**Three-jaw air gripper for rental robot cells**

**Who needs it and why**
- We rent small robot cells for machine tending. Grippers come back worn and knocked, and our fitters rebuild them.
- We need a pneumatic gripper with three parallel jaws that centre round parts, gripped from outside or inside.

**Performance**
- Travel: 6 mm per jaw.
- Force per jaw at 6 bar, 10 mm above the finger seats: 247 N closing, 270 N opening.
- Payload: 2.5 kg, held by friction while moving.
- Fingers may grip up to 15 mm above their seats at 6 bar.
- Supply: 1 to 6 bar, filtered and unoiled. The cell provides valve and stop circuit.
- Duty: 60 cycles a minute, 5 million cycles between seal changes.

**Size and mass**
- At most 80 mm across with the jaws closed, 62 mm high without fingers, and 650 g.

**Must fit our fleet**
- Adapter: 52 mm spigot, 2 mm high; three bolts on a 62 mm circle, M5 from above or M6 from below; 4 mm dowel on the same circle.
- Fingers: two M5 screws 14 mm apart, a 4 mm key between them, and a fork that straddles 10 mm.
- M5 air fittings on the side.
- 4 mm round cylinder switches, adjustable along the gripper.

**Environment and service**
- Dry indoor cells with some dust, 5 to 60 °C.
- Seals changed on a bench with common hand tools.

**Volume and cost**
- 1,000 a year.
- Factory cost up to €150 each. Tooling up to €5,000 in all.

The designer's answer:

**Two forces from one piston**

The parts may be gripped from outside or inside, so both directions of jaw force count. For the payload, three jaws at 247 N with a friction of 0.1 hold 74 N, three times the 24.5 N that 2.5 kg weighs. That leaves 74 / 2.5 − 9.8 = 20 m/s² for the robot's accelerations.

The simplest drive is a cone that pushes the jaws out against springs. Springs that close with 247 N would also have to be overcome on opening, so the cone would need 517 N per jaw to leave 270 N. That is too much to ask of a cylinder this size once friction is paid. I choose a wedge with three T-shaped hooks, each running in a sloping recess in its jaw. The hook's back pushes the jaw out, and its wings pull it in. All three jaws move together without springs.

The slope and the bore are settled together. With a 50 mm bore, 6 bar gives 0.6 × 1,963 = 1,178 N up and, less a 14 mm rod, 1,086 N down. At 35 degrees from the axis, 9 mm of stroke gives 9 × tan 35° = 6.3 mm of jaw travel. The hooks' play takes 0.15 mm of that, so a stroke of 8.6 mm would fall about 0.1 mm short of the 6 mm. With friction of 0.1 on the hooks, each jaw gets 1,178 / 3 / tan 40.7° = 456 N on opening. The guides then take their share: at most 39 N from the hook's lift (0.1 × 393) and 57 N from the finger's tilt (2 × 0.1 × 270 × 20 / 19, jaws open). That leaves at least 360 N before seal friction. Closing leaves at least 330 N by the same sum.

- At 45 degrees the hooks pass on only 321 N, and by the same sum the guides can bring that below 270 N.
- At 25 degrees the stroke grows by 4.5 mm. Cylinder and jaws both grow by that much, and a 55.8 mm stack becomes 64.8 mm, over the limit.
- A 40 mm bore at 35 degrees leaves about 210 N. A 63 mm bore with the same 10 mm wall is 83 mm across, also over the limit.

So it is 50 mm of bore in a body 70 mm in diameter. The slope doesn't lock itself, so the grip goes when the air goes. I therefore pack two piloted check valves with each gripper, one to go in each hose close by. Each has a hand vent, so that no air is left behind the cap when its ring comes out. They add to the cost, and how long they keep hold of 2.5 kg has to be tested.

**One housing, with the wedge put in from above**

A housing split between cylinder and jaws would be easy to fill, but needs another joint, seal and set of screws. I keep it in one piece, with a wall between cylinder and wedge chamber. The wedge then has to enter from the top, through the 10 mm neck slots of the jaws. This sets the hooks' width: 7.8 mm over the wings, on a 2.8 mm web. The jaws stand 9 mm out to receive them. Tapered tips, a ramp on each jaw and a flared throat help them meet.

With the jaws closed, only 3.6 mm of the hook's height is engaged, or 4.4 mm along the slope. Each wing bears 1.3 mm wide. Without friction, a closing pull of 362 / sin 35° = 631 N gives 631 / (2 × 1.3 × 4.4) = 55 MPa there, and three times that if one jaw stalls alone. The jaw's 2.5 mm lips bend with 6 × 316 × 1.35 / (4.4 × 2.5²) = 93 MPa, or 279 MPa in a stall. Case-hardened 16MnCr5, whose core yields at about 600 MPa, carries that, so wedge and jaws are made of it.

The mass limit decides the housing. It has roughly 108 cm³ of metal, which in steel would weigh over 0.8 kg alone. I use 6061-T6, hard-anodised where the jaws slide. The necks guide the jaws sideways and the feet guide them in height, each with 0.04 mm of play. A shallow relief under each jaw stores grease, since the air brings no oil.

The rod runs in a phosphor-bronze bush pressed into the wall from below. If one finger meets a fixture, its jaw takes the whole thrust and puts about 1,260 N of side load on the wedge when closing, or 1,370 N when opening, with friction of 0.1 on the hook. With the jaws closed, the rod bears on 5.8 mm of land above the seal, so that averages 1,370 / (14 × 5.8) = 17 MPa. The load sits above the bush, so the edge sees more, by an amount still to be worked out. With the jaws open, the wedge's 18.88 mm core catches on the 19 mm chamber bore and shares it.

**Starting at 1 bar, and sealing the bottom**

A piston lying flat on its cap gives the air little to push on. Mine lands on a 24 mm boss, so 1 bar pushes it off with 0.1 × π/4 × (50² − 24²) = 151 N. Above, it stops on the bush's 22 mm flange, which sinks into a well in the piston and saves height. Only the seal touches the bore: the rim has 0.15 mm of room a side, and the play in bush and rod seat lets it stray by less than 0.1 mm.

The cap has to leave room for the adapter's spigot, and its shoulder is only 0.5 mm wide, so there is no place for screws. A retaining ring holds it. The groove of a common 52 mm circlip, 55 mm across, would come within 0.5 mm of the M6 mounting threads. A snap ring needs only 53.5 mm and leaves 1.25 mm. At 6 bar the cap pushes with 0.6 × π/4 × 52² = 1,274 N, about 10 MPa on the groove's lip.

The lower M5 port enters at the cap's upper edge, where the bore is relieved so that the piston seal passes it uncut. The upper one lies in the dividing wall and reaches the cylinder by a short axial drilling. At 85 mm/s the piston sweeps 167 cm³/s, which is 53 m/s in a 2 mm airway, far from choking.

There is no wiring of my own. A bonded ferrite ring under the piston works the user's switches through the aluminium.

**Where the tooling money goes**

The switch grooves are undercut and run the whole height. An extrusion die gives all four at once, and it is the one shaping tool I buy. Forging dies or moulds for the steel parts would not fit the €5,000. The jaws are milled from flat bar; wedge, bush, piston and cap are turned from bar, with the hooks milled; the cover is laser-cut. Hooks and recesses stay as hardened, because grinding inside a T-recess is slow. Ring, screws, magnet, nitrile O-rings and the two check valves are bought.

One 5.1 mm hole at each mounting point passes an M5 bolt from above and can still be tapped M6 from below.

**Assembly and rebuild**

The bush goes in first with its seal, then the greased jaws, then the wedge in one straight push that draws them shut. Piston, M6 screw, cap and ring follow from below, and the cover closes the top. The hooks keep the rod from turning while the screw is tightened.

For new seals, the fitter opens both hand vents, prises out the ring with a screwdriver, draws the cap with an M3 screw, and undoes the piston with a hex key. With the cover off, the wedge lifts out and frees the rod seal.

**Check against the brief**

- Travel: met. With the hooks' play taken off, each jaw moves 9 × tan 35° − 0.12 / cos 35° = 6.16 mm against 6 mm, with 0.2 mm of stroke to spare.
- Jaw forces: to be tested. My sums leave 330 N closing and 360 N opening before seal friction.
- Payload: to be tested with the forces; the rated force gives a factor of three.
- Fingers at 15 mm: to be tested. I estimate up to 80 MPa at the roots of the slot lips with the rated 270 N, so 107 MPa with 360 N. Whether they last 5 million cycles at that must be calculated before release.
- 1 to 6 bar: the low end is to be tested with the check valves fitted, since they too need pressure to open. At 6 bar the thinnest pressurised wall, 2 mm beside the mounting threads, sees 0.6 × 26 / 2 = 8 MPa.
- 60 cycles a minute, 5 million cycles: to be tested.
- Size: met, 72 mm across the closed jaws (limit 80) and 55.8 mm high (limit 62). Open, the jaws span 84 mm.
- Mass: met. The pieces add up to about 571 g of the 650 g allowed.
- Fingers, fittings and switch grooves: met, with two M5 threads 14 mm apart, a 4 mm key slot and a 9.96 mm neck; M5 ports; and 4.3 mm grooves over the full height.
- Adapter: met for spigot (52 mm bore, 2.5 mm free), and for the 4 mm dowel and M6 from below, both on the 62 mm circle; M5 from above is to be tested on the fleet's own adapters. M5 bolts have only 0.1 mm of play in their 5.1 mm holes, so the adapter's threads must be placed accurately.
- Temperature: nitrile suits the range; the switching field when warm is to be tested.
- Dust: to be tested. The slots have no wipers, and the chamber breathes through them.
- Seal change with hand tools: to be tested. The M3 screw draws the cap from 15 mm off centre, so the cap could tilt and bind.
- Cost: not costed, neither the €150 each nor the €5,000 of tooling; both need quotes. The single die, bar stock and unground hooks serve it; the two check valves count against it.

Two weak spots remain. The hooks' play costs a little over 0.1 mm of jaw travel at each reversal, though a grip always bears on one flank. And a single long finger that takes the whole thrust at 6 bar would load the slot lips to some 300 to 400 MPa, above the yield of 6061-T6. Such a crash can spoil a housing, so cells where it is likely should run at lower pressure, with the payload cut in the same proportion to keep the factor of three. This stays open: the lips need more thickness, for which 6.2 mm of height is free, or the buyer must agree to the lower payload, which isn't settled yet.

design.py (build123d, millimetres) builds the pieces and their assembly, and ends with product, the parts list, where each made piece names the folder of its shop programs.

FILE: design.py
"""Pneumatic three-jaw centric gripper: 50 mm bore, 6 mm of travel a jaw, drawn closed."""
from math import cos, pi, radians, sin, tan

from build123d import *


# Layout
JAWS = 3
PITCH = 360 / JAWS
JAW_ANGLES = [330, 90, 210]
BOLT_ANGLES = [(a - PITCH / 2) % 360 for a in JAW_ANGLES]
SLOPE = 35  # of the hooks, from the axis
STROKE = 9  # of the piston; the hooks' play takes 0.15 off the travel it gives the jaws
JAW_TRAVEL = STROKE * tan(radians(SLOPE))
BAR = 6  # highest working pressure
PLAY = 0.04  # between ground faces and their guides: jaws and rod
HARD_PLAY = 0.12  # on faces that are milled to size and stay as hardened: hooks and wedge core
BREAK = 0.3  # broken edges
LEAD_ANGLE = 30  # lead-ins that a seal passes
DRILL_POINT = 140

# Threads: major diameter, pitch, tap drill
M3, M5, M6 = (3, 0.5, 2.5), (5, 0.8, 4.2), (6, 1, 5.1)
TAP_ROOM = 1.75  # pitches of drilled hole under a blind thread

# Body, outside
BODY_D, BODY_H = 70, 52.8
RIM_W, RIM_H = 3.5, 2.5  # chamfer round the top
GROOVE_SPREAD = 20  # to each side of a bolt pocket
GROOVE_ANGLES = [a + side * GROOVE_SPREAD for a in (BOLT_ANGLES[0], BOLT_ANGLES[2]) for side in (-1, 1)]
GROOVE_R, GROOVE_D, GROOVE_MOUTH = 31, 4.3, 3.3  # C-slot for 4 mm round cylinder switches
CHANNEL_R, CHANNEL_W = 33.5, 7  # floor of the channel; its sides open at 45 degrees
PROFILE_FILLET = 0.4
GROOVE_SINK_D = 5.1
BOLT_CIRCLE = 62
BOLT_R = BOLT_CIRCLE / 2
POCKET_W, POCKET_DEPTH = 9.5, 12  # for the heads of ISO 4762 M5 bolts
POCKET_Z = BODY_H - POCKET_DEPTH
POCKET_FILLET, SILL_ANGLE = 0.5, 11  # the floor's front edge is broken over this angle
BOLT_MOUTH_D = 5.5
# Broken rims: angles, radius and size of the countersink, width of the mouth as broken, radius at which the top falls away beside it
RIM_BREAKS = [(BOLT_ANGLES, BOLT_R, POCKET_W + 2 * BREAK, POCKET_W + 2 * BREAK, BOLT_R),
              (GROOVE_ANGLES, GROOVE_R, GROOVE_SINK_D, GROOVE_MOUTH + 2 * BREAK, BODY_D / 2 - RIM_W)]
BOLT_THREAD = 12  # M6 from below
PIN_D, PIN_DEPTH, PIN_ANGLE = 4, 4, JAW_ANGLES[1]  # for an ISO 2338 4 mm dowel
PIN_DRILL_D, PIN_DRILL_DEPTH = 3.8, 5

# Body, guides
NECK_W, FOOT_W, FOOT_H, FOOT_FILLET = 10, 18.5, 9, 1
SOLE_Z = 37.9
NECK_CHAMFER = 0.6  # under the neck's edges, clear of the jaw's root radius
RELIEF_W, RELIEF_DEPTH = 9.5, 0.5  # holds the guide's store of grease
MOUTH_CHAMFER = 0.5  # on the floor's edge, where the jaw comes out
FOOT_END_R = 12  # centre of the T-slot's round inner end
CHAMBER_D, CHAMBER_Z = 19, 32.4  # H7, one bore that seats the rod bush and guides the wedge's core above it
HOOK_POCKET_R = 14  # centre of the round end of each hook's pocket
COVER_D, COVER_SEAT_D, COVER_SEAT_BREAK = 34.8, 35.3, 0.2
COVER_T = 2
COVER_Z = BODY_H - COVER_T
NOTCH_W, NOTCH_R, NOTCH_FILLET = 10.5, 9.7, 0.5
SCREW_R = 12.5
SCREW_L, SCREW_HEAD_D, SCREW_HEAD_H = 6, 5.5, 1.65  # ISO 7046 M3
SCREW_SINK_D, SCREW_HOLE_D = 6.3, 3.6
SCREW_THREAD = 5
CROSS_SPAN, CROSS_W, CROSS_TIP, CROSS_DEPTH, CROSS_CORE = 3.2, 0.6, 0.9, 1.8, 2.2  # recess H1

# Body, cylinder
BORE = 50
SPIGOT_D = 52  # H9: centres the gripper on its adapter, and seats the cap
RING_T, RING_W, RING_GROOVE_D, RING_GROOVE_W = 1.5, 2.3, 53.5, 1.6  # snap ring SB 52, whose shallow groove keeps clear of the mounting threads
RING_Z = 4 * (RING_GROOVE_D - SPIGOT_D) / 2  # the lip under the ring is four groove depths long
RING_GAP, RING_TIP = 6, 2  # its ends are cut on the slant, so that a screwdriver prises them out
RING_LEAD = 0.6  # leads the cap's seal out of the ring's groove
CAP_Z, CAP_T = RING_Z + RING_T, 4.4
CAP_END_PLAY = 0.1
STEP_Z = CAP_Z + CAP_T + CAP_END_PLAY
BORE_LEAD = 0.8
BORE_RELIEF_Z = 10.7  # the bore is wider up to here, so that the piston's seal passes the lower airway uncut
PISTON_Z, PISTON_H, ROOF_GAP = CAP_Z + CAP_T, 8.5, 0.5
ROOF_Z = PISTON_Z + PISTON_H + STROKE + ROOF_GAP
ROD_D, ROD_LEAD = 14, 0.7

BUSH_L, BUSH_FLANGE_D = 10, 22
BUSH_D, BUSH_LEAD = CHAMBER_D + 0.04, 0.5  # s6 in H7
BUSH_Z = CHAMBER_Z - BUSH_L
BUSH_FLANGE_T = ROOF_Z - BUSH_Z
BUSH_LIP = 1  # under the seal

# O-rings: bore, cord, diameter at the groove's root, width of the groove
PISTON_SEAL = (45, 2.5, 45.7, 3.3)
ROD_SEAL = (14, 2, 17.4, 2.7)
CAP_SEAL = (49, 1.5, 49.7, 2.1)
JOINT_SEAL = (7, 1.5, 10, 1.15)  # a face seal: the last two are its counterbore
ROD_SEAL_Z = BUSH_LIP + ROD_SEAL[3] / 2

# Air ports, ISO 16030 M5 x 0.8: angle and height
CLOSE_PORT = (BOLT_ANGLES[1] - GROOVE_SPREAD, 28.9)
OPEN_PORT = (BOLT_ANGLES[1] + GROOVE_SPREAD, 9.5)
PORT_SEAT_D, PORT_SEAT_R = 10, 34
PORT_THREAD = 4.5
DROP_D, DROP_R, DROP_DEPTH = 2.5, 22, 3.5  # from the cylinder's roof up to the upper airway
AIRWAY_D, AIRWAY_DEPTH = 2, PORT_SEAT_R - DROP_R
PLUG_D, PLUG_T, PLUG_HOLE_D = 9, 1, 3.2
PLUG_L = 3.5
PLUG_SHANK_D = 4.6

# Jaw: x from the gripper's axis when closed, z from the sole
JAW_IN, JAW_OUT, JAW_H = 11, 35, 17.9
ROOM = 0.3  # between faces that pass and don't touch
JAW_NECK_W, JAW_FOOT_W, JAW_FOOT_H = NECK_W - PLAY, 17.7, FOOT_H - PLAY
JAW_MID = (JAW_IN + JAW_OUT) / 2
KEY_W, KEY_DEPTH = 4, 2  # cross slot, 4 H9, for the finger's key
FINGER_PITCH, FINGER_SINK_D = 14, 6.2  # two M5 holes
FINGER_THREAD = 10
FINGER_HOLES = [JAW_MID - FINGER_PITCH / 2, JAW_MID + FINGER_PITCH / 2]
FOOT_CHAMFER, END_CHAMFER, ROOT_FILLET = 0.7, 0.4, 0.5
NOSE_R, NOSE_TAPER = 6, 2.5
NOSE_H = COVER_Z - ROOM - SOLE_Z  # the nose slides under the cover
HOOK_R = 16.5  # where the floor of the sloping recess meets the sole
HOOK_W, THROAT_W, HOOK_T, LIP_T = 7.8, 4.2, 3, 2.5
HOOK_SIDE_ROOM, LIP_ROOM = 0.2, 0.3
HOOK_FILLET = 0.5  # in the roots of hook and recess; the wings' edges are chamfered as much, to clear it
RECESS_W, WEB_W = HOOK_W + 2 * HOOK_SIDE_ROOM, THROAT_W - 2 * (HOOK_SIDE_ROOM + HOOK_FILLET)
RECESS_L, RAMP_DEPTH, RAMP_W = 13.3, 2.4, 9.2  # a ramp square to the slope ends the recess, and falls away outside this width
FLARE, FLARE_L = 0.5, 1  # of the throat between the lips
JAW_SET = 9  # how far out the jaws stand to take the hooks; anywhere from 8.7 to 10 the hooks drop in clear

# Piston and cap
PISTON_D = BORE - 0.3  # only its seal touches the bore: the play of bush and core lets the rim stray by 0.1 at most
LAND_D, LAND_H = 24, 0.3  # the piston stops on this boss and on the bush, so that air gets at its faces and it starts at 1 bar
WELL_D, WELL_DEPTH = BUSH_FLANGE_D + 2, BUSH_FLANGE_T - ROOF_GAP  # takes the bush's flange
MAGNET_D, MAGNET_BORE, MAGNET_T, MAGNET_STEP = 48, 40, 2.5, 2.8
MAGNET_SEAT_D = MAGNET_BORE - 0.3
HUB_D, HUB_H = 18, 3.6
ROD_SEAT_DEPTH = 2
FIXING_L, FIXING_HEAD_D, FIXING_HEAD_H, FIXING_KEY, FIXING_KEY_DEPTH = 12, 10.5, 3.3, 4, 2.1  # ISO 7380 M6
FIXING_RIM, FIXING_TOP_D, FIXING_DOME_R = 0.5, 5, 6
FIXING_HOLE_D, FIXING_SINK_D = 6.6, 11.5
PISTON_SEAL_Z = (MAGNET_STEP + PISTON_H) / 2
CAP_D = SPIGOT_D - 0.08
CAP_RECESS_D, CAP_RECESS_DEPTH = 20, HUB_H + ROOM
CAP_BOSS_D, CAP_BOSS_H = 37, 2  # it leaves 2.5 mm free for the adapter's spigot
CAP_SEAL_Z = 2.1
PULLER_R, PULLER_THREAD = 15, 4  # blind M3: a screw in it draws the cap for a seal change

# Wedge: z from the end of its rod
WEDGE_Z = PISTON_Z + PISTON_H - WELL_DEPTH - ROD_SEAT_DEPTH
HEAD_LIFT = 0.5  # over the chamber's floor when closed
HEAD_Z = CHAMBER_Z + HEAD_LIFT - WEDGE_Z
WEDGE_H = SOLE_Z + NOSE_H - STROKE - WEDGE_Z
HEAD_D, CORE_D, CORE_FILLET = 35, CHAMBER_D - HARD_PLAY, 2.2
TIP_R, TIP_W = 15, 6.4  # from this radius each hook tapers to its tip, which leads it into the recess
ROD_THREAD = 11
CHROME_T = 0.01  # the rod is ground this far under size for its hard chrome
UNDERCUT_D, UNDERCUT_W = 13.5, 1  # run-out for the grinding wheel

# Type label
LABEL_W, LABEL_H, LABEL_T, LABEL_Z, LABEL_FILLET = 11, 35, 0.1, 3, 0.5

UP = (Align.CENTER, Align.CENTER, Align.MIN)
DOWN = (Align.CENTER, Align.CENTER, Align.MAX)


def polar(r, angle, z=0):
    return (r * cos(radians(angle)), r * sin(radians(angle)), z)


def lead(length):
    """How far a seal's lead-in of that length steps back."""
    return length * tan(radians(LEAD_ANGLE))


def point(d):
    """The length of a drill's point."""
    return d / 2 / tan(radians(DRILL_POINT / 2))


def drilled(thread, depth):
    """How deep the tap drill's full diameter goes for a blind thread."""
    return depth + TAP_ROOM * thread[1]


def turned(outline):
    """A solid of revolution about z from an outline of (radius, z)."""
    with BuildPart() as part:
        with BuildSketch(Plane.XZ):
            Polygon(*outline, align=None)
        revolve(axis=Axis.Z)
    return part.part


def drill_hole(d, depth):
    """A blind hole from z = 0 down, with the drill's point."""
    return turned([(0, 0), (0, -depth - point(d)), (d / 2, -depth), (d / 2, 0)])


def countersink(d):
    """A 90 degree cone, d across at z = 0."""
    return turned([(0, 0), (0, -d / 2), (d / 2, 0)])


def tapped_hole(thread, depth, sink_d):
    """A countersunk blind thread from z = 0 down."""
    r, core, end = thread[0] / 2, thread[2] / 2, drilled(thread, depth)
    return turned([(0, 0), (0, -end - point(thread[2])), (core, -end), (core, -depth), (r, -depth), (r, r - sink_d / 2), (sink_d / 2, 0)])


def slope_plane(z):
    """Square to a hook's slope: y = 0 is the floor of the jaw's recess, whose sole lies at z."""
    return Plane(origin=(HOOK_R, 0, z), x_dir=(0, -1, 0), z_dir=(-sin(radians(SLOPE)), 0, cos(radians(SLOPE))))


def floor_plane():
    """On the floor of the jaw's recess: x runs up the slope from the sole, and z points out through the throat."""
    slope = slope_plane(0)
    return Plane(origin=slope.origin, x_dir=slope.z_dir, z_dir=-slope.y_dir)


def port_plane(port):
    """On a port's seat, z outward."""
    angle, z = port
    return Plane(origin=polar(PORT_SEAT_R, angle, z), z_dir=polar(1, angle))


def body_section():
    """The extruded profile, with its four switch grooves."""
    flare = BODY_D / 2 - CHANNEL_R + 1
    with BuildSketch() as groove:
        with Locations((GROOVE_R, 0)):
            Circle(GROOVE_D / 2)
            Rectangle(CHANNEL_R - GROOVE_R, GROOVE_MOUTH, align=(Align.MIN, Align.CENTER))
        Polygon((CHANNEL_R, -CHANNEL_W / 2), (CHANNEL_R + flare, -CHANNEL_W / 2 - flare),
                (CHANNEL_R + flare, CHANNEL_W / 2 + flare), (CHANNEL_R, CHANNEL_W / 2), align=None)
    with BuildSketch() as section:
        with Locations(Rot(0, 0, GROOVE_ANGLES[0])):
            Circle(BODY_D / 2)
        with Locations(*[Rot(0, 0, a) for a in GROOVE_ANGLES]):
            add(groove.sketch, mode=Mode.SUBTRACT)
        fillet([v for v in section.vertices() if Vector(v).length > GROOVE_R], PROFILE_FILLET)
    return section.sketch


def cylinder_outline():
    """(radius, z) of the bores that are turned from below."""
    relief = BORE / 2 + lead(BORE_LEAD)
    return [(SPIGOT_D / 2 + lead(BORE_LEAD), 0), (SPIGOT_D / 2, BORE_LEAD), (SPIGOT_D / 2, STEP_Z),
            (relief, STEP_Z), (relief, BORE_RELIEF_Z), (BORE / 2, BORE_RELIEF_Z + BORE_LEAD), (BORE / 2, ROOF_Z),
            (CHAMBER_D / 2 + BREAK, ROOF_Z), (CHAMBER_D / 2, ROOF_Z + BREAK)]


def seat_outline():
    """(radius, z) of the cover's seat and the chamber's lead-in, turned from above."""
    return [(COVER_SEAT_D / 2 + COVER_SEAT_BREAK, BODY_H), (COVER_SEAT_D / 2, BODY_H - COVER_SEAT_BREAK), (COVER_SEAT_D / 2, COVER_Z),
            (CHAMBER_D / 2 + BREAK, COVER_Z), (CHAMBER_D / 2, COVER_Z - BREAK)]


def open_slot(width, centre):
    """A slot along x with its round end about centre, open past the body."""
    with BuildSketch() as slot:
        with Locations((centre, 0)):
            Circle(width / 2)
            Rectangle(BODY_D / 2, width, align=(Align.MIN, Align.CENTER))
    return slot.sketch


def rim_vee(width):
    """A 90 degree vee, that wide at z = 0, which runs down the top chamfer along x."""
    with BuildPart() as vee:
        with BuildSketch(Plane.YZ):
            Polygon((0, -width / 2), (width / 2 + BREAK, BREAK), (-width / 2 - BREAK, BREAK), align=None)
        extrude(amount=2 * RIM_W, dir=Vector(RIM_W, 0, -RIM_H).normalized())
    return vee.part


def bolt_pocket():
    """The room of a bolt's head toward +x, with the broken front edge of its floor."""
    r = BODY_D / 2
    with BuildPart() as pocket:
        with BuildSketch(Plane.XY.offset(POCKET_Z)):
            add(open_slot(POCKET_W, BOLT_R))
        extrude(amount=POCKET_DEPTH)
        fillet(pocket.edges().group_by(Axis.Z)[0].sort_by(Axis.X)[:-1], POCKET_FILLET)
        with BuildSketch(Plane.XZ.rotated((0, 0, -SILL_ANGLE / 2))):
            Polygon((r - 2 * BREAK, POCKET_Z + BREAK), (r + BREAK, POCKET_Z - 2 * BREAK), (r + BREAK, POCKET_Z + BREAK), align=None)
        revolve(axis=Axis.Z, revolution_arc=SILL_ANGLE)
    return pocket.part


def foot_slot():
    """The room of a jaw's foot toward +x, with its corners rounded."""
    with BuildPart() as slot:
        with BuildSketch(Plane.XY.offset(SOLE_Z)):
            add(open_slot(FOOT_W, FOOT_END_R))
        extrude(amount=FOOT_H)
        floor, *_, ceiling = slot.edges().group_by(Axis.Z)
        fillet(floor.sort_by(Axis.X)[:-1] + ceiling.sort_by(Axis.X)[:-1], FOOT_FILLET)
    return slot.part


def mouth_chamfer(width, z):
    """What the chamfer takes off a slot's floor at z, toward +x."""
    r = BODY_D / 2
    with BuildPart() as edge:
        add(turned([(r - MOUTH_CHAMFER - BREAK, z + BREAK), (r + BREAK, z - MOUTH_CHAMFER - BREAK), (r + BREAK, z + BREAK)]).rotate(Axis.Z, 180))
        Box(BODY_D, width, 2 * BODY_H, align=(Align.MIN, Align.CENTER, Align.CENTER), mode=Mode.INTERSECT)
    return edge.part


def make_body():
    r = BODY_D / 2
    at_jaws = [Rot(0, 0, a) for a in JAW_ANGLES]
    at_bolts = [Rot(0, 0, a) for a in BOLT_ANGLES]
    with BuildPart() as body:
        extrude(body_section(), BODY_H)
        add(turned([(r - RIM_W, BODY_H), (r + RIM_W, BODY_H - 2 * RIM_H), (r + RIM_W, BODY_H)]), mode=Mode.SUBTRACT)

        # Bolt pockets; their rims and those of the grooves are broken
        with Locations(*at_bolts):
            add(bolt_pocket(), mode=Mode.SUBTRACT)
        for angles, centre, sink_d, width, start in RIM_BREAKS:
            with Locations(*[Rot(0, 0, a) * Pos(centre, 0, BODY_H) for a in angles]):
                add(countersink(sink_d), mode=Mode.SUBTRACT)
            with Locations(*[Rot(0, 0, a) * Pos(start, 0, BODY_H) for a in angles]):
                add(rim_vee(width), mode=Mode.SUBTRACT)

        # Cylinder, wedge chamber and cover's seat, and the groove for the retaining ring
        add(turned([(0, 0), *cylinder_outline(), *seat_outline()[::-1], (0, BODY_H)]), mode=Mode.SUBTRACT)
        with Locations((0, 0, RING_Z)):
            Cylinder(RING_GROOVE_D / 2, RING_GROOVE_W, align=UP, mode=Mode.SUBTRACT)
        with Locations((0, 0, RING_Z + RING_GROOVE_W)):
            Cone(SPIGOT_D / 2 + lead(RING_LEAD), SPIGOT_D / 2, RING_LEAD, align=UP, mode=Mode.SUBTRACT)

        # T-slots: neck, the relief in the floor, and foot
        for width, z, height in ((NECK_W, SOLE_Z, BODY_H - SOLE_Z), (RELIEF_W, SOLE_Z - RELIEF_DEPTH, RELIEF_DEPTH)):
            with BuildSketch(Plane.XY.offset(z)):
                with Locations(*at_jaws):
                    add(open_slot(width, 0))
            extrude(amount=height, mode=Mode.SUBTRACT)
        with Locations(*at_jaws):
            add(foot_slot(), mode=Mode.SUBTRACT)
        for a in JAW_ANGLES:
            with BuildSketch(Plane(origin=(0, 0, SOLE_Z + FOOT_H), x_dir=polar(1, a + 90), z_dir=polar(1, a))):
                Trapezoid(NECK_W + 2 * NECK_CHAMFER, 2 * NECK_CHAMFER, 45, align=(Align.CENTER, Align.MIN))
            extrude(amount=r, mode=Mode.SUBTRACT)
        with Locations(*at_jaws):
            add(mouth_chamfer(FOOT_W - FOOT_FILLET, SOLE_Z), mode=Mode.SUBTRACT)
            add(mouth_chamfer(RELIEF_W, SOLE_Z - RELIEF_DEPTH), mode=Mode.SUBTRACT)

        # Pockets that the hooks sink into
        with BuildSketch(Plane.XY.offset(CHAMBER_Z)):
            with PolarLocations(HOOK_POCKET_R / 2, JAWS, JAW_ANGLES[0]):
                SlotCenterToCenter(HOOK_POCKET_R, NECK_W)
        extrude(amount=SOLE_Z - CHAMBER_Z, mode=Mode.SUBTRACT)

        # Bolt holes and the cover's threads
        with Locations(*[polar(BOLT_R, a, POCKET_Z) for a in BOLT_ANGLES]):
            Cylinder(M6[2] / 2, POCKET_Z, align=DOWN, mode=Mode.SUBTRACT)
            add(countersink(BOLT_MOUTH_D), mode=Mode.SUBTRACT)
        with Locations(*[polar(SCREW_R, a, COVER_Z) for a in BOLT_ANGLES]):
            add(tapped_hole(M3, SCREW_THREAD, M3[0] + BREAK), mode=Mode.SUBTRACT)

        # Mounting threads and dowel hole
        with Locations(*[Location(polar(BOLT_R, a), (180, 0, 0)) for a in BOLT_ANGLES]):
            Cylinder(M6[0] / 2, BOLT_THREAD, align=DOWN, mode=Mode.SUBTRACT)
            add(countersink(M6[0] + BREAK), mode=Mode.SUBTRACT)
        with Locations(Location(polar(BOLT_R, PIN_ANGLE), (180, 0, 0))):
            Cylinder(PIN_D / 2, PIN_DEPTH, align=DOWN, mode=Mode.SUBTRACT)
            add(drill_hole(PIN_DRILL_D, PIN_DRILL_DEPTH), mode=Mode.SUBTRACT)
            add(countersink(PIN_D + 2 * BREAK), mode=Mode.SUBTRACT)

        # Air ports
        with Locations(port_plane(CLOSE_PORT), port_plane(OPEN_PORT)):
            Cylinder(PORT_SEAT_D / 2, r - PORT_SEAT_R + 1, align=UP, mode=Mode.SUBTRACT)
            add(tapped_hole(M5, PORT_THREAD, M5[0] + BREAK), mode=Mode.SUBTRACT)
            add(drill_hole(AIRWAY_D, AIRWAY_DEPTH), mode=Mode.SUBTRACT)
        with Locations(Location(polar(DROP_R, CLOSE_PORT[0], ROOF_Z), (180, 0, 0))):
            add(drill_hole(DROP_D, DROP_DEPTH), mode=Mode.SUBTRACT)
    return body.part


def jaw_section():
    """(y, z) round one half of the jaw's T section, from the sole up."""
    foot, neck, c = JAW_FOOT_W / 2, JAW_NECK_W / 2, FOOT_CHAMFER
    return [(foot - c, 0), (foot, c), (foot, JAW_FOOT_H - c), (foot - c, JAW_FOOT_H), (neck, JAW_FOOT_H), (neck, JAW_H - BREAK), (neck - BREAK, JAW_H)]


def ramp_outline():
    """(x, y) of the nose's ramp, from one side of the foot to the other, on the floor's plane."""
    half = [(RECESS_L - lead((FOOT_W - RAMP_W) / 2), FOOT_W / 2), (RECESS_L, RAMP_W / 2)]
    return half + [(x, -y) for x, y in reversed(half)]


def make_jaw():
    half = jaw_section()
    with BuildPart() as jaw:
        with BuildSketch(Plane.YZ.offset(NOSE_R)) as section:
            Polygon(*half, *[(-y, z) for y, z in reversed(half)], align=None)
            fillet([v for v in section.vertices() if abs(v.X) < NECK_W / 2 and v.Y < FOOT_H], ROOT_FILLET)
        extrude(amount=JAW_OUT - NOSE_R)
        chamfer(jaw.faces().sort_by(Axis.X)[-1].edges(), END_CHAMFER)

        # The step down to the nose and the cross slot leave two pads, with their edges broken
        with BuildSketch(Plane.XZ):
            Polygon((NOSE_R, NOSE_H), (JAW_IN, NOSE_H), (JAW_IN, JAW_H - BREAK), (JAW_IN + BREAK, JAW_H), (NOSE_R, JAW_H), align=None)
            with Locations((JAW_MID, JAW_H)):
                Rectangle(KEY_W, KEY_DEPTH, align=(Align.CENTER, Align.MAX))
                Trapezoid(KEY_W + 2 * BREAK, BREAK, 45, rotation=180, align=(Align.CENTER, Align.MIN))
        extrude(amount=NECK_W, both=True, mode=Mode.SUBTRACT)
        with BuildSketch(Plane.XY.offset(NOSE_H)):
            with Locations((JAW_IN, JAW_NECK_W / 2), (JAW_IN, -JAW_NECK_W / 2)):
                RegularPolygon(BREAK, 4)
        extrude(amount=JAW_H - NOSE_H, mode=Mode.SUBTRACT)
        with Locations(*[(x, 0, JAW_H) for x in FINGER_HOLES]):
            add(tapped_hole(M5, FINGER_THREAD, FINGER_SINK_D), mode=Mode.SUBTRACT)

        # The foot tapers into the round end of its slot
        with BuildSketch():
            Polygon((NOSE_R, JAW_FOOT_W / 2 - NOSE_TAPER), (FOOT_END_R, JAW_FOOT_W / 2), (NOSE_R, JAW_FOOT_W / 2), align=None)
            mirror(about=Plane.XZ)
        extrude(amount=JAW_FOOT_H, mode=Mode.SUBTRACT)

        # Sloping face with the T-recess for the hook
        with BuildSketch(slope_plane(0)):
            RectangleRounded(RECESS_W, HOOK_T, HOOK_FILLET, align=(Align.CENTER, Align.MAX))
            Rectangle(THROAT_W, HOOK_T + LIP_T, align=(Align.CENTER, Align.MAX))
            with Locations((0, -HOOK_T - LIP_T)):
                Rectangle(FOOT_W, FOOT_H, align=(Align.CENTER, Align.MAX))
        extrude(amount=JAW_H, both=True, mode=Mode.SUBTRACT)

        # The ramp leads the hook into the recess, and neck and shoulders into the T-slot
        with BuildSketch(floor_plane().offset(-RAMP_DEPTH)):
            Polygon(*ramp_outline(), (JAW_H, -FOOT_W / 2), (JAW_H, FOOT_W / 2), align=None)
        extrude(amount=RAMP_DEPTH + HOOK_T + LIP_T, mode=Mode.SUBTRACT)

        # The throat flares for the hook's web
        with BuildSketch(floor_plane().offset(HOOK_T)):
            Polygon((RECESS_L - FLARE_L, THROAT_W / 2), (RECESS_L, THROAT_W / 2), (RECESS_L, THROAT_W / 2 + FLARE), align=None)
            mirror(about=Plane.XZ)
        extrude(amount=LIP_T, mode=Mode.SUBTRACT)
    return jaw.part


def make_wedge():
    # Wedge head with three T-hooks, on its piston rod: case-hardened all over, the rod ground and hard-chromed
    rod = (ROD_D - PLAY) / 2 - CHROME_T
    arm = [(0, HOOK_W / 2), (TIP_R, HOOK_W / 2), (HEAD_D / 2, TIP_W / 2)]
    with BuildPart() as wedge:
        with BuildSketch(Plane.XY.offset(HEAD_Z)) as star:
            Circle(CORE_D / 2)
            with PolarLocations(0, JAWS):
                Polygon(*[(x, -y) for x, y in arm], *arm[::-1], align=None)
            fillet([v for v in star.vertices() if Vector(v).length < TIP_R], CORE_FILLET)
            Circle(HEAD_D / 2, mode=Mode.INTERSECT)
        extrude(amount=WEDGE_H - HEAD_Z)

        # Each hook: its back, a groove under each wing for the jaw's lips, and the chamfers of the wings
        for k in range(JAWS):
            with BuildSketch(Plane(Rot(0, 0, k * PITCH) * slope_plane(SOLE_Z - WEDGE_Z).location)):
                with Locations((0, -HARD_PLAY / 2)):
                    Rectangle(CORE_D, CORE_D, align=(Align.CENTER, Align.MIN))
                with Locations(*[(side * (WEB_W + CORE_D) / 2, HARD_PLAY / 2 - HOOK_T) for side in (-1, 1)]):
                    RectangleRounded(CORE_D, LIP_T + LIP_ROOM, HOOK_FILLET, align=(Align.CENTER, Align.MAX))
                with Locations((0, -HOOK_T / 2)):
                    with GridLocations(HOOK_W, HOOK_T - HARD_PLAY, 2, 2):
                        RegularPolygon(HOOK_FILLET, 4)
            extrude(amount=WEDGE_H, both=True, mode=Mode.SUBTRACT)

        # Rod, with the seat of the joint seal and the thread for the piston screw
        add(turned([(0, 0), (rod - lead(ROD_LEAD), 0), (rod, ROD_LEAD), (rod, HEAD_Z - UNDERCUT_W),
                    (UNDERCUT_D / 2, HEAD_Z - UNDERCUT_W), (UNDERCUT_D / 2, HEAD_Z), (0, HEAD_Z)]))
        Cylinder(JOINT_SEAL[2] / 2, JOINT_SEAL[3], align=UP, mode=Mode.SUBTRACT)
        with Locations(Location((0, 0, JOINT_SEAL[3]), (180, 0, 0))):
            add(tapped_hole(M6, ROD_THREAD - JOINT_SEAL[3], M6[0] + BREAK), mode=Mode.SUBTRACT)
    return wedge.part


def bush_outlines():
    """(radius, z) of the rod bush from its top down: outside, and bore."""
    shank, flange, bore = BUSH_D / 2, BUSH_FLANGE_D / 2, ROD_D / 2
    outside = [(shank - lead(BUSH_LEAD), BUSH_L), (shank, BUSH_L - BUSH_LEAD), (shank, BUSH_FLANGE_T), (flange, BUSH_FLANGE_T), (flange, BREAK), (flange - BREAK, 0)]
    return outside, [(bore + BREAK, BUSH_L), (bore, BUSH_L - BREAK), (bore, BREAK), (bore + BREAK, 0)]


def make_bush():
    # Bronze rod bush, pressed up into the body as far as its flange, with the groove for the rod seal
    outside, bore = bush_outlines()
    with BuildPart() as bush:
        with BuildSketch(Plane.XZ):
            Polygon(*outside, *bore[::-1], align=None)
        revolve(axis=Axis.Z)
        with Locations((0, 0, ROD_SEAL_Z)):
            Cylinder(ROD_SEAL[2] / 2, ROD_SEAL[3], mode=Mode.SUBTRACT)
    return bush.part


def piston_outlines():
    """(radius, z) of the piston: rim, underside, well and rod seat, counterbore. z = 0 is the face that lands on the cap."""
    r, well, seat = PISTON_D / 2, PISTON_H - WELL_DEPTH, MAGNET_SEAT_D / 2
    upper = [(r - BREAK, PISTON_H), (r, PISTON_H - BREAK)]
    lower = [(HUB_D / 2 - BREAK, -HUB_H), (HUB_D / 2, BREAK - HUB_H), (HUB_D / 2, 0), (LAND_D / 2, 0), (LAND_D / 2 + LAND_H, LAND_H),
             (seat - BREAK, LAND_H), (seat, LAND_H + BREAK), (seat, MAGNET_STEP), (r - BREAK, MAGNET_STEP), (r, MAGNET_STEP + BREAK)]
    rod_seat = [(WELL_D / 2 + BREAK, PISTON_H), (WELL_D / 2, PISTON_H - BREAK), (WELL_D / 2, well),
                (ROD_D / 2 + BREAK, well), (ROD_D / 2, well - BREAK), (ROD_D / 2, well - ROD_SEAT_DEPTH), (FIXING_HOLE_D / 2, well - ROD_SEAT_DEPTH)]
    counterbore = [(FIXING_SINK_D / 2 + BREAK, -HUB_H), (FIXING_SINK_D / 2, BREAK - HUB_H), (FIXING_SINK_D / 2, FIXING_HEAD_H - HUB_H), (FIXING_HOLE_D / 2, FIXING_HEAD_H - HUB_H)]
    return upper, lower, rod_seat, counterbore


def seal_groove(seal, z):
    """The room of an O-ring's groove round an outside diameter."""
    root, half = seal[2] / 2, seal[3] / 2
    return turned([(root, z - half), (root + seal[1], z - half), (root + seal[1], z + half), (root, z + half)])


def make_piston():
    # Piston with its seal groove, magnet step and sunk screw
    upper, lower, rod_seat, counterbore = piston_outlines()
    with BuildPart() as piston:
        with BuildSketch(Plane.XZ):
            Polygon(*lower, *upper[::-1], *rod_seat, *counterbore[::-1], align=None)
        revolve(axis=Axis.Z)
        add(seal_groove(PISTON_SEAL, PISTON_SEAL_Z), mode=Mode.SUBTRACT)
    return piston.part


def make_cap():
    # Bottom cap, recessed for the piston's hub, with the puller thread in its boss. z = 0 lies on the ring
    with BuildPart() as cap:
        Cylinder(CAP_D / 2, CAP_T, align=UP)
        with Locations((0, 0, CAP_T)):
            Cylinder(CAP_RECESS_D / 2, CAP_RECESS_DEPTH, align=DOWN, mode=Mode.SUBTRACT)
        chamfer(cap.edges().filter_by(GeomType.CIRCLE).group_by(Axis.Z)[-1] + cap.edges().group_by(Axis.Z)[0], BREAK)
        Cylinder(CAP_BOSS_D / 2, CAP_BOSS_H, align=DOWN)
        chamfer(cap.edges().group_by(Axis.Z)[0], BREAK)
        add(seal_groove(CAP_SEAL, CAP_SEAL_Z), mode=Mode.SUBTRACT)
        with Locations(Location((PULLER_R, 0, -CAP_BOSS_H), (180, 0, 0))):
            add(tapped_hole(M3, PULLER_THREAD, M3[0] + BREAK), mode=Mode.SUBTRACT)
    return cap.part


def cover_outline():
    """A disc with a notch for each jaw."""
    with BuildSketch() as outline:
        Circle(COVER_D / 2)
        with PolarLocations(NOTCH_R, JAWS):
            Rectangle(COVER_D, NOTCH_W, align=(Align.MIN, Align.CENTER), mode=Mode.SUBTRACT)
        fillet(outline.vertices(), NOTCH_FILLET)
    return outline.sketch


def make_cover():
    with BuildPart() as cover:
        extrude(cover_outline(), COVER_T)
        with Locations((0, 0, COVER_T)):
            with PolarLocations(SCREW_R, JAWS, PITCH / 2):
                CounterSinkHole(SCREW_HOLE_D / 2, SCREW_SINK_D / 2, counter_sink_angle=90)
    return cover.part


def make_cover_screw():
    """ISO 7046 M3 x 6, with the top of its head at z = 0."""
    r, head, pitch = M3[0] / 2, SCREW_HEAD_D / 2, M3[1]
    with BuildPart() as screw:
        add(turned([(0, 0), (0, -SCREW_L), (r - pitch / 2, -SCREW_L), (r, pitch / 2 - SCREW_L), (r, -SCREW_HEAD_H),
                    (head, head - r - SCREW_HEAD_H), (head, -BREAK / 2), (head - BREAK / 2, 0)]))
        for plane in (Plane.XZ, Plane.YZ):
            with BuildSketch(plane):
                Polygon((-CROSS_SPAN / 2, 0), (-CROSS_TIP / 2, -CROSS_DEPTH), (CROSS_TIP / 2, -CROSS_DEPTH), (CROSS_SPAN / 2, 0), align=None)
            extrude(amount=CROSS_W / 2, both=True, mode=Mode.SUBTRACT)
        for z, across in ((0, CROSS_CORE), (-CROSS_DEPTH, CROSS_TIP)):
            with BuildSketch(Plane.XY.offset(z)):
                RegularPolygon(across / 2, 4)
        loft(mode=Mode.SUBTRACT)
    return screw.part


def make_piston_screw():
    # ISO 7380 M6 x 12, class 10.9, tightened to 7 N m with low-strength threadlocker
    rim, top = (FIXING_HEAD_D / 2, FIXING_RIM), (FIXING_TOP_D / 2, FIXING_HEAD_H)
    with BuildPart() as screw:
        with BuildSketch(Plane.XZ):
            with BuildLine():
                Polyline(top, (0, FIXING_HEAD_H), (0, 0), (FIXING_HEAD_D / 2, 0), rim)
                RadiusArc(top, rim, FIXING_DOME_R)
            make_face()
        revolve(axis=Axis.Z)
        Cylinder(M6[0] / 2, FIXING_L, align=DOWN)
        chamfer(screw.edges().group_by(Axis.Z)[0], M6[1] / 2)
        with BuildSketch(Plane.XY.offset(FIXING_HEAD_H)):
            RegularPolygon(FIXING_KEY / 2, 6, major_radius=False)
        extrude(amount=-FIXING_KEY_DEPTH, mode=Mode.SUBTRACT)
    return screw.part


def make_o_ring(seal):
    # Nitrile O-ring, drawn unsqueezed
    with BuildPart() as ring:
        Torus((seal[0] + seal[1]) / 2, seal[1] / 2)
    return ring.part


def make_magnet():
    # Ring that works the switches through the wall
    with BuildPart() as magnet:
        Cylinder(MAGNET_D / 2, MAGNET_T, align=DOWN)
        Hole(MAGNET_BORE / 2)
    return magnet.part


def make_retaining_ring():
    # Snap ring SB 52 as it sits in its groove
    r = RING_GROOVE_D / 2
    with BuildPart() as ring:
        with BuildSketch():
            Circle(r)
            Circle(r - RING_W, mode=Mode.SUBTRACT)
            with Locations((r, 0)):
                Rectangle(2 * RING_W, RING_GAP, align=(Align.MAX, Align.CENTER), mode=Mode.SUBTRACT)
                Trapezoid(RING_GAP + 2 * RING_TIP, RING_TIP, 45, rotation=90, align=(Align.CENTER, Align.MIN), mode=Mode.SUBTRACT)
        extrude(amount=RING_T)
    return ring.part


def make_plug():
    """Push-in transport plug, pulled out before the air fitting goes in. Its flange lies on z = 0."""
    with BuildPart() as plug:
        Cylinder(PLUG_D / 2, PLUG_T, align=UP)
        Cylinder(PLUG_SHANK_D / 2, PLUG_L, align=DOWN)
        with Locations((0, 0, PLUG_T)):
            Hole(PLUG_HOLE_D / 2, PLUG_L)
        rims = plug.edges().filter_by(GeomType.CIRCLE).group_by(Axis.Z)
        fillet(rims[-1] + rims[0], BREAK)
    return plug.part


def make_label():
    """The blank type label, as it lies on the body, toward +x."""
    with BuildPart() as label:
        with BuildSketch():
            Circle(BODY_D / 2 + LABEL_T)
            Circle(BODY_D / 2, mode=Mode.SUBTRACT)
        extrude(amount=LABEL_H)
        with BuildSketch(Plane.YZ):
            RectangleRounded(LABEL_W, LABEL_H, LABEL_FILLET, align=(Align.CENTER, Align.MIN))
        extrude(amount=BODY_D, mode=Mode.INTERSECT)
    return label.part


if __name__ == "__main__":
    jaw, cover_screw, plug = make_jaw(), make_cover_screw(), make_plug()
    assembly = Compound(children=[
        Location() * make_body(),  # Body-1
        *[Location((0, 0, SOLE_Z), (0, 0, a)) * jaw for a in JAW_ANGLES],  # Jaw
        Location((0, 0, WEDGE_Z), (0, 0, JAW_ANGLES[0])) * make_wedge(),  # Wedge-1
        Location((0, 0, PISTON_Z)) * make_piston(),  # Piston-1
        Location((0, 0, PISTON_Z + FIXING_HEAD_H - HUB_H), (180, 0, 0)) * make_piston_screw(),  # Piston screw-1
        Location((0, 0, PISTON_Z + MAGNET_STEP)) * make_magnet(),  # Magnet ring-1
        Location((0, 0, PISTON_Z + PISTON_SEAL_Z)) * make_o_ring(PISTON_SEAL),  # Piston seal-1
        Location((0, 0, WEDGE_Z + JOINT_SEAL[3] / 2)) * make_o_ring(JOINT_SEAL),  # Joint seal-1
        Location((0, 0, BUSH_Z)) * make_bush(),  # Rod bush-1
        Location((0, 0, BUSH_Z + ROD_SEAL_Z)) * make_o_ring(ROD_SEAL),  # Rod seal-1
        Location((0, 0, CAP_Z)) * make_cap(),  # Cap-1
        Location((0, 0, CAP_Z + CAP_SEAL_Z)) * make_o_ring(CAP_SEAL),  # Cap seal-1
        Location((0, 0, RING_Z), (0, 0, JAW_ANGLES[0])) * make_retaining_ring(),  # Retaining ring-1
        Location((0, 0, COVER_Z), (0, 0, JAW_ANGLES[0])) * make_cover(),  # Cover-1
        *[Location(polar(SCREW_R, a, BODY_H), (0, 0, a)) * cover_screw for a in BOLT_ANGLES],  # Cover screw
        *[port_plane(port).location * plug for port in (CLOSE_PORT, OPEN_PORT)],  # Port plug
        Location((0, 0, LABEL_Z), (0, 0, BOLT_ANGLES[0])) * make_label(),  # Label-1
    ])

    # N at 6 bar, on the whole piston and on the ring round the rod. After the friction of seals, hooks and guides,
    # each jaw gives its rated force 10 mm above its pads.
    PUSH, PULL = (round(BAR / 10 * pi / 4 * (BORE ** 2 - rod ** 2)) for rod in (0, ROD_D))
    OPEN_FORCE, CLOSE_FORCE = 270, 247
    PAYLOAD_KG = 2.5  # friction on the fingers holds three times this
    GRIP_Z = SOLE_Z + JAW_H + 10
    # Longest fingers for an inside grip: 15 mm above the pads at 6 bar, 30 mm at 4.5 bar, 50 mm at 3.5 bar.
    # The roots of the T-slots' lips then stay within 80 MPa
    LONG_GRIP_Z = SOLE_Z + JAW_H + 15
    # Every sliding face and seal is greased as it goes in, about 2 g in all, so that the gripper runs on unoiled air.
    # The reliefs under the jaws and the hooks' pockets hold the store; the cover comes off to top it up
    GREASE = "lithium soap grease NLGI 2 with EP additive, safe on NBR"
    jaws = [(f"jaw {k + 1}", f"Jaw-{k + 1}", a) for k, a in enumerate(JAW_ANGLES)]
    plugs = [(f"plug {k + 1}", f"Port plug-{k + 1}", port) for k, port in enumerate((CLOSE_PORT, OPEN_PORT))]

    def o_ring(seal):
        return {"bought": f"ORING {seal[0]}x{seal[1]}", "material": "rubber NBR", "finish": "black rubber"}

    product = {
        "name": "Pneumatic three-jaw centric gripper, 50 mm bore",
        "yearly": 1000,
        "pieces": {
            "Body": {"folder": "body", "material": "aluminium 6061-T6", "finish": "#d2d0cc anodised aluminium"},
            "Jaw": {"folder": "jaw", "material": "case-hardening steel 16MnCr5", "finish": "#6b635f blackened steel"},
            "Wedge": {"folder": "wedge", "material": "case-hardening steel 16MnCr5", "finish": "chrome"},
            "Rod bush": {"folder": "bush", "material": "phosphor bronze", "finish": "bronze"},
            "Piston": {"folder": "piston", "material": "aluminium 6061-T6", "finish": "#d2d0cc anodised aluminium"},
            "Cap": {"folder": "cap", "material": "aluminium 6061-T6", "finish": "#d2d0cc anodised aluminium"},
            "Cover": {"folder": "cover", "material": "stainless steel 304", "finish": "#756769 polished stainless steel"},
            "Cover screw": {"bought": "ISO 7046 M3x6 countersunk screw, cross recess, with thread-lock patch", "material": "stainless steel 304", "finish": "polished stainless steel",
                            "threads": [{"male": True, "d": M3[0], "pitch": M3[1], "from": [0, 0, -SCREW_HEAD_H], "to": [0, 0, -SCREW_L]}]},
            "Piston screw": {"bought": "ISO7380 M6x12"},
            "Magnet ring": {"bought": "bonded ferrite ring magnet 48 x 40 x 2.5, anisotropic, Br 240 mT or more, axially magnetised", "material": "bonded ferrite", "finish": "dark brown plastic", "grams": 5},
            "Piston seal": o_ring(PISTON_SEAL),
            "Rod seal": o_ring(ROD_SEAL),
            "Cap seal": o_ring(CAP_SEAL),
            "Joint seal": o_ring(JOINT_SEAL),
            "Retaining ring": {"bought": "SB 52 internal retaining ring (snap ring for a 52 bore, section 1.5 x 2.3)", "material": "spring steel", "finish": "blackened steel", "flexible": True},
            "Port plug": {"bought": "push-in transport plug for M5 ports", "material": "LDPE", "finish": "#ddd5c8 plastic"},
            "Label": {"bought": "self-adhesive silver polyester label 11 x 35", "material": "PET", "finish": "#aaa0a0 plastic"},
        },
        "bodies": {
            "body": ["Body-1"],
            "piston": ["Piston-1", "Wedge-1", "Piston screw-1", "Magnet ring-1", "Piston seal-1", "Joint seal-1"],
            **{name: [copy] for name, copy, _ in jaws + plugs},
        },
        # The piston screw's glue is a threadlocker that a hex key undoes
        "joins": [["Rod bush-1", "Body-1", "press"], ["Magnet ring-1", "Piston-1", "glue"], ["Piston screw-1", "Wedge-1", "glue"], ["Label-1", "Body-1", "glue"]],
        "joints": [
            {"name": "piston", "type": "slide", "on": "body", "moves": "piston", "at": [0, 0, ROOF_Z], "axis": [0, 0, 1], "range": [0, STROKE]},
            *[{"name": name, "type": "slide", "on": "body", "moves": name, "at": polar(JAW_MID, a, SOLE_Z + FOOT_H / 2), "axis": polar(1, a), "range": [0, JAW_TRAVEL]}
              for name, _, a in jaws],
            *[{"name": name, "type": "slide", "on": "body", "moves": name, "at": polar(PORT_SEAT_R, a, z), "axis": polar(1, a), "range": [0, 2 * PLUG_L], "loose": True}
              for name, _, (a, z) in plugs],
        ],
        "stops": [{"joint": "piston", "at": 0, "between": ["Piston-1", "Cap-1"]}, {"joint": "piston", "at": STROKE, "between": ["Piston-1", "Rod bush-1"]}],
        # There are no pins: each flat T-hook slides in the straight, sloping recess of its jaw
        "loops": [{"between": [name, "piston"], "type": "slot", "at": polar(HOOK_R - HOOK_T, a, SOLE_Z + HOOK_T / 2), "axis": polar(1, a + 90),
                   "along": polar(-sin(radians(SLOPE)), a, cos(radians(SLOPE)))} for name, _, a in jaws],
        # Supply: filtered air (ISO 8573-1 class 7:4:4) at 1 to 6 bar from the host's 5/2 valve, which also makes the stop. The lower port opens the jaws,
        # and the upper one closes them. Each hose has a piloted check valve with a hand vent, packed with the gripper.
        # Nothing is electric: the user's switches slide into the grooves and sense the magnet ring.
        # A cylinder has no peak: rated is its closing force and peak its opening force, both at 6 bar
        "drives": [{"joint": "piston", "by": ["Body-1", "Piston-1"], "rated": PULL, "peak": PUSH, "speed": 85, "brake": False}],
        "tools": [{"on": "Jaw-1", "at": [0, 0, GRIP_Z], "payload_kg": PAYLOAD_KG}],
        "carries": [{"on": [copy for _, copy, _ in jaws], "newtons": round(9.81 * PAYLOAD_KG)}],
        "order": [
            {"put": ["Body-1"]},
            {"group": "bush", "steps": [{"put": ["Rod bush-1"]}, {"put": ["Rod seal-1"], "from": [0, 0, -1], "travel": 10, "grease": GREASE}]},
            # Anaerobic sealant on the bush's shank makes its press fit airtight
            {"put": ["@bush"], "from": [0, 0, -1], "travel": 35},
            # Each jaw is pushed into its greased slot until it stands JAW_SET out, and the grease keeps it there
            *[{"put": [copy], "from": polar(1, a), "travel": JAW_OUT, "grease": GREASE} for _, copy, a in jaws],
            # One straight push: the rod finds the bush, the hooks drop into the recesses, and over the last 13 mm they draw the jaws shut
            {"put": ["Wedge-1"], "from": [0, 0, 1], "travel": 45, "aside": {copy: polar(JAW_SET, a) for _, copy, a in jaws}, "grease": GREASE},
            {"put": ["Joint seal-1"], "from": [0, 0, -1], "travel": 25},
            {"group": "piston", "steps": [
                {"put": ["Piston-1"]},
                {"put": ["Piston seal-1"], "from": [0, 0, 1], "travel": 10},
                {"put": ["Magnet ring-1"], "from": [0, 0, -1], "travel": 10}]},
            {"put": ["@piston"], "from": [0, 0, -1], "travel": 25, "grease": GREASE},
            {"put": ["Piston screw-1"], "from": [0, 0, -1], "travel": 30},
            {"group": "cap", "steps": [{"put": ["Cap-1"]}, {"put": ["Cap seal-1"], "from": [0, 0, 1], "travel": 10}]},
            {"put": ["@cap"], "from": [0, 0, -1], "travel": 15, "grease": GREASE},
            {"put": ["Retaining ring-1"], "from": [0, 0, -1], "travel": 10},
            {"put": ["Cover-1"], "from": [0, 0, 1], "travel": 10},
            {"put": [f"Cover screw-{k + 1}" for k in range(JAWS)], "from": [0, 0, 1], "travel": 12},
            {"put": ["Label-1"], "from": polar(1, BOLT_ANGLES[0]), "travel": 10},
            *[{"put": [copy], "from": polar(1, a), "travel": 10} for _, copy, (a, _) in plugs],
        ],
        "show": [{"move": {name: 2 * PLUG_L for name, _, _ in plugs}, "seconds": 0.5},
                 *[{"move": {"piston": to}, "seconds": seconds} for seconds in (1.2, 0.8, 0.5) for to in (STROKE, 0)],
                 {"move": {name: 0 for name, _, _ in plugs}, "seconds": 0.5}],
        "stands": False,
        "mounted": ["Body-1"],
        "spec": {
            "size": [BODY_D, BODY_D, SOLE_Z + JAW_H],
            "grams": 571,
            "mates": [["Body-1", f"PCD {BOLT_CIRCLE}"], ["Body-1", "M6"], ["Body-1", "M5"], ["Jaw-1", "M5"]],
            # The three jaws work at once, so each is given a third of the piston's force
            "work": [{"drive": "piston", "by": "fluid", "out": name, "travel": 6, "newtons": OPEN_FORCE, "rated": round(PUSH / JAWS)} for name, _, _ in jaws],
            "loads": [{"in": "Body-1", "bar": BAR}, {"in": "Cap-1", "bar": BAR},
                      *[{"on": copy, "newtons": force, "way": polar(way, a), "at": polar(JAW_MID, a, LONG_GRIP_Z)}
                        for _, copy, a in jaws for force, way in ((OPEN_FORCE, -1), (CLOSE_FORCE, 1))]],
            "flows": [
                {"of": "air", "bar": BAR, "in": polar(PORT_SEAT_R - PORT_THREAD, *OPEN_PORT), "out": polar(DROP_R, OPEN_PORT[0], PISTON_Z + STROKE / 2),
                 "open": {"piston": STROKE}, "bore": 1.5},
                {"of": "air", "bar": BAR, "in": polar(PORT_SEAT_R - PORT_THREAD, *CLOSE_PORT), "out": polar(DROP_R, CLOSE_PORT[0], ROOF_Z - STROKE / 2),
                 "open": {"piston": 0}, "bore": 1.5}],
        },
    }
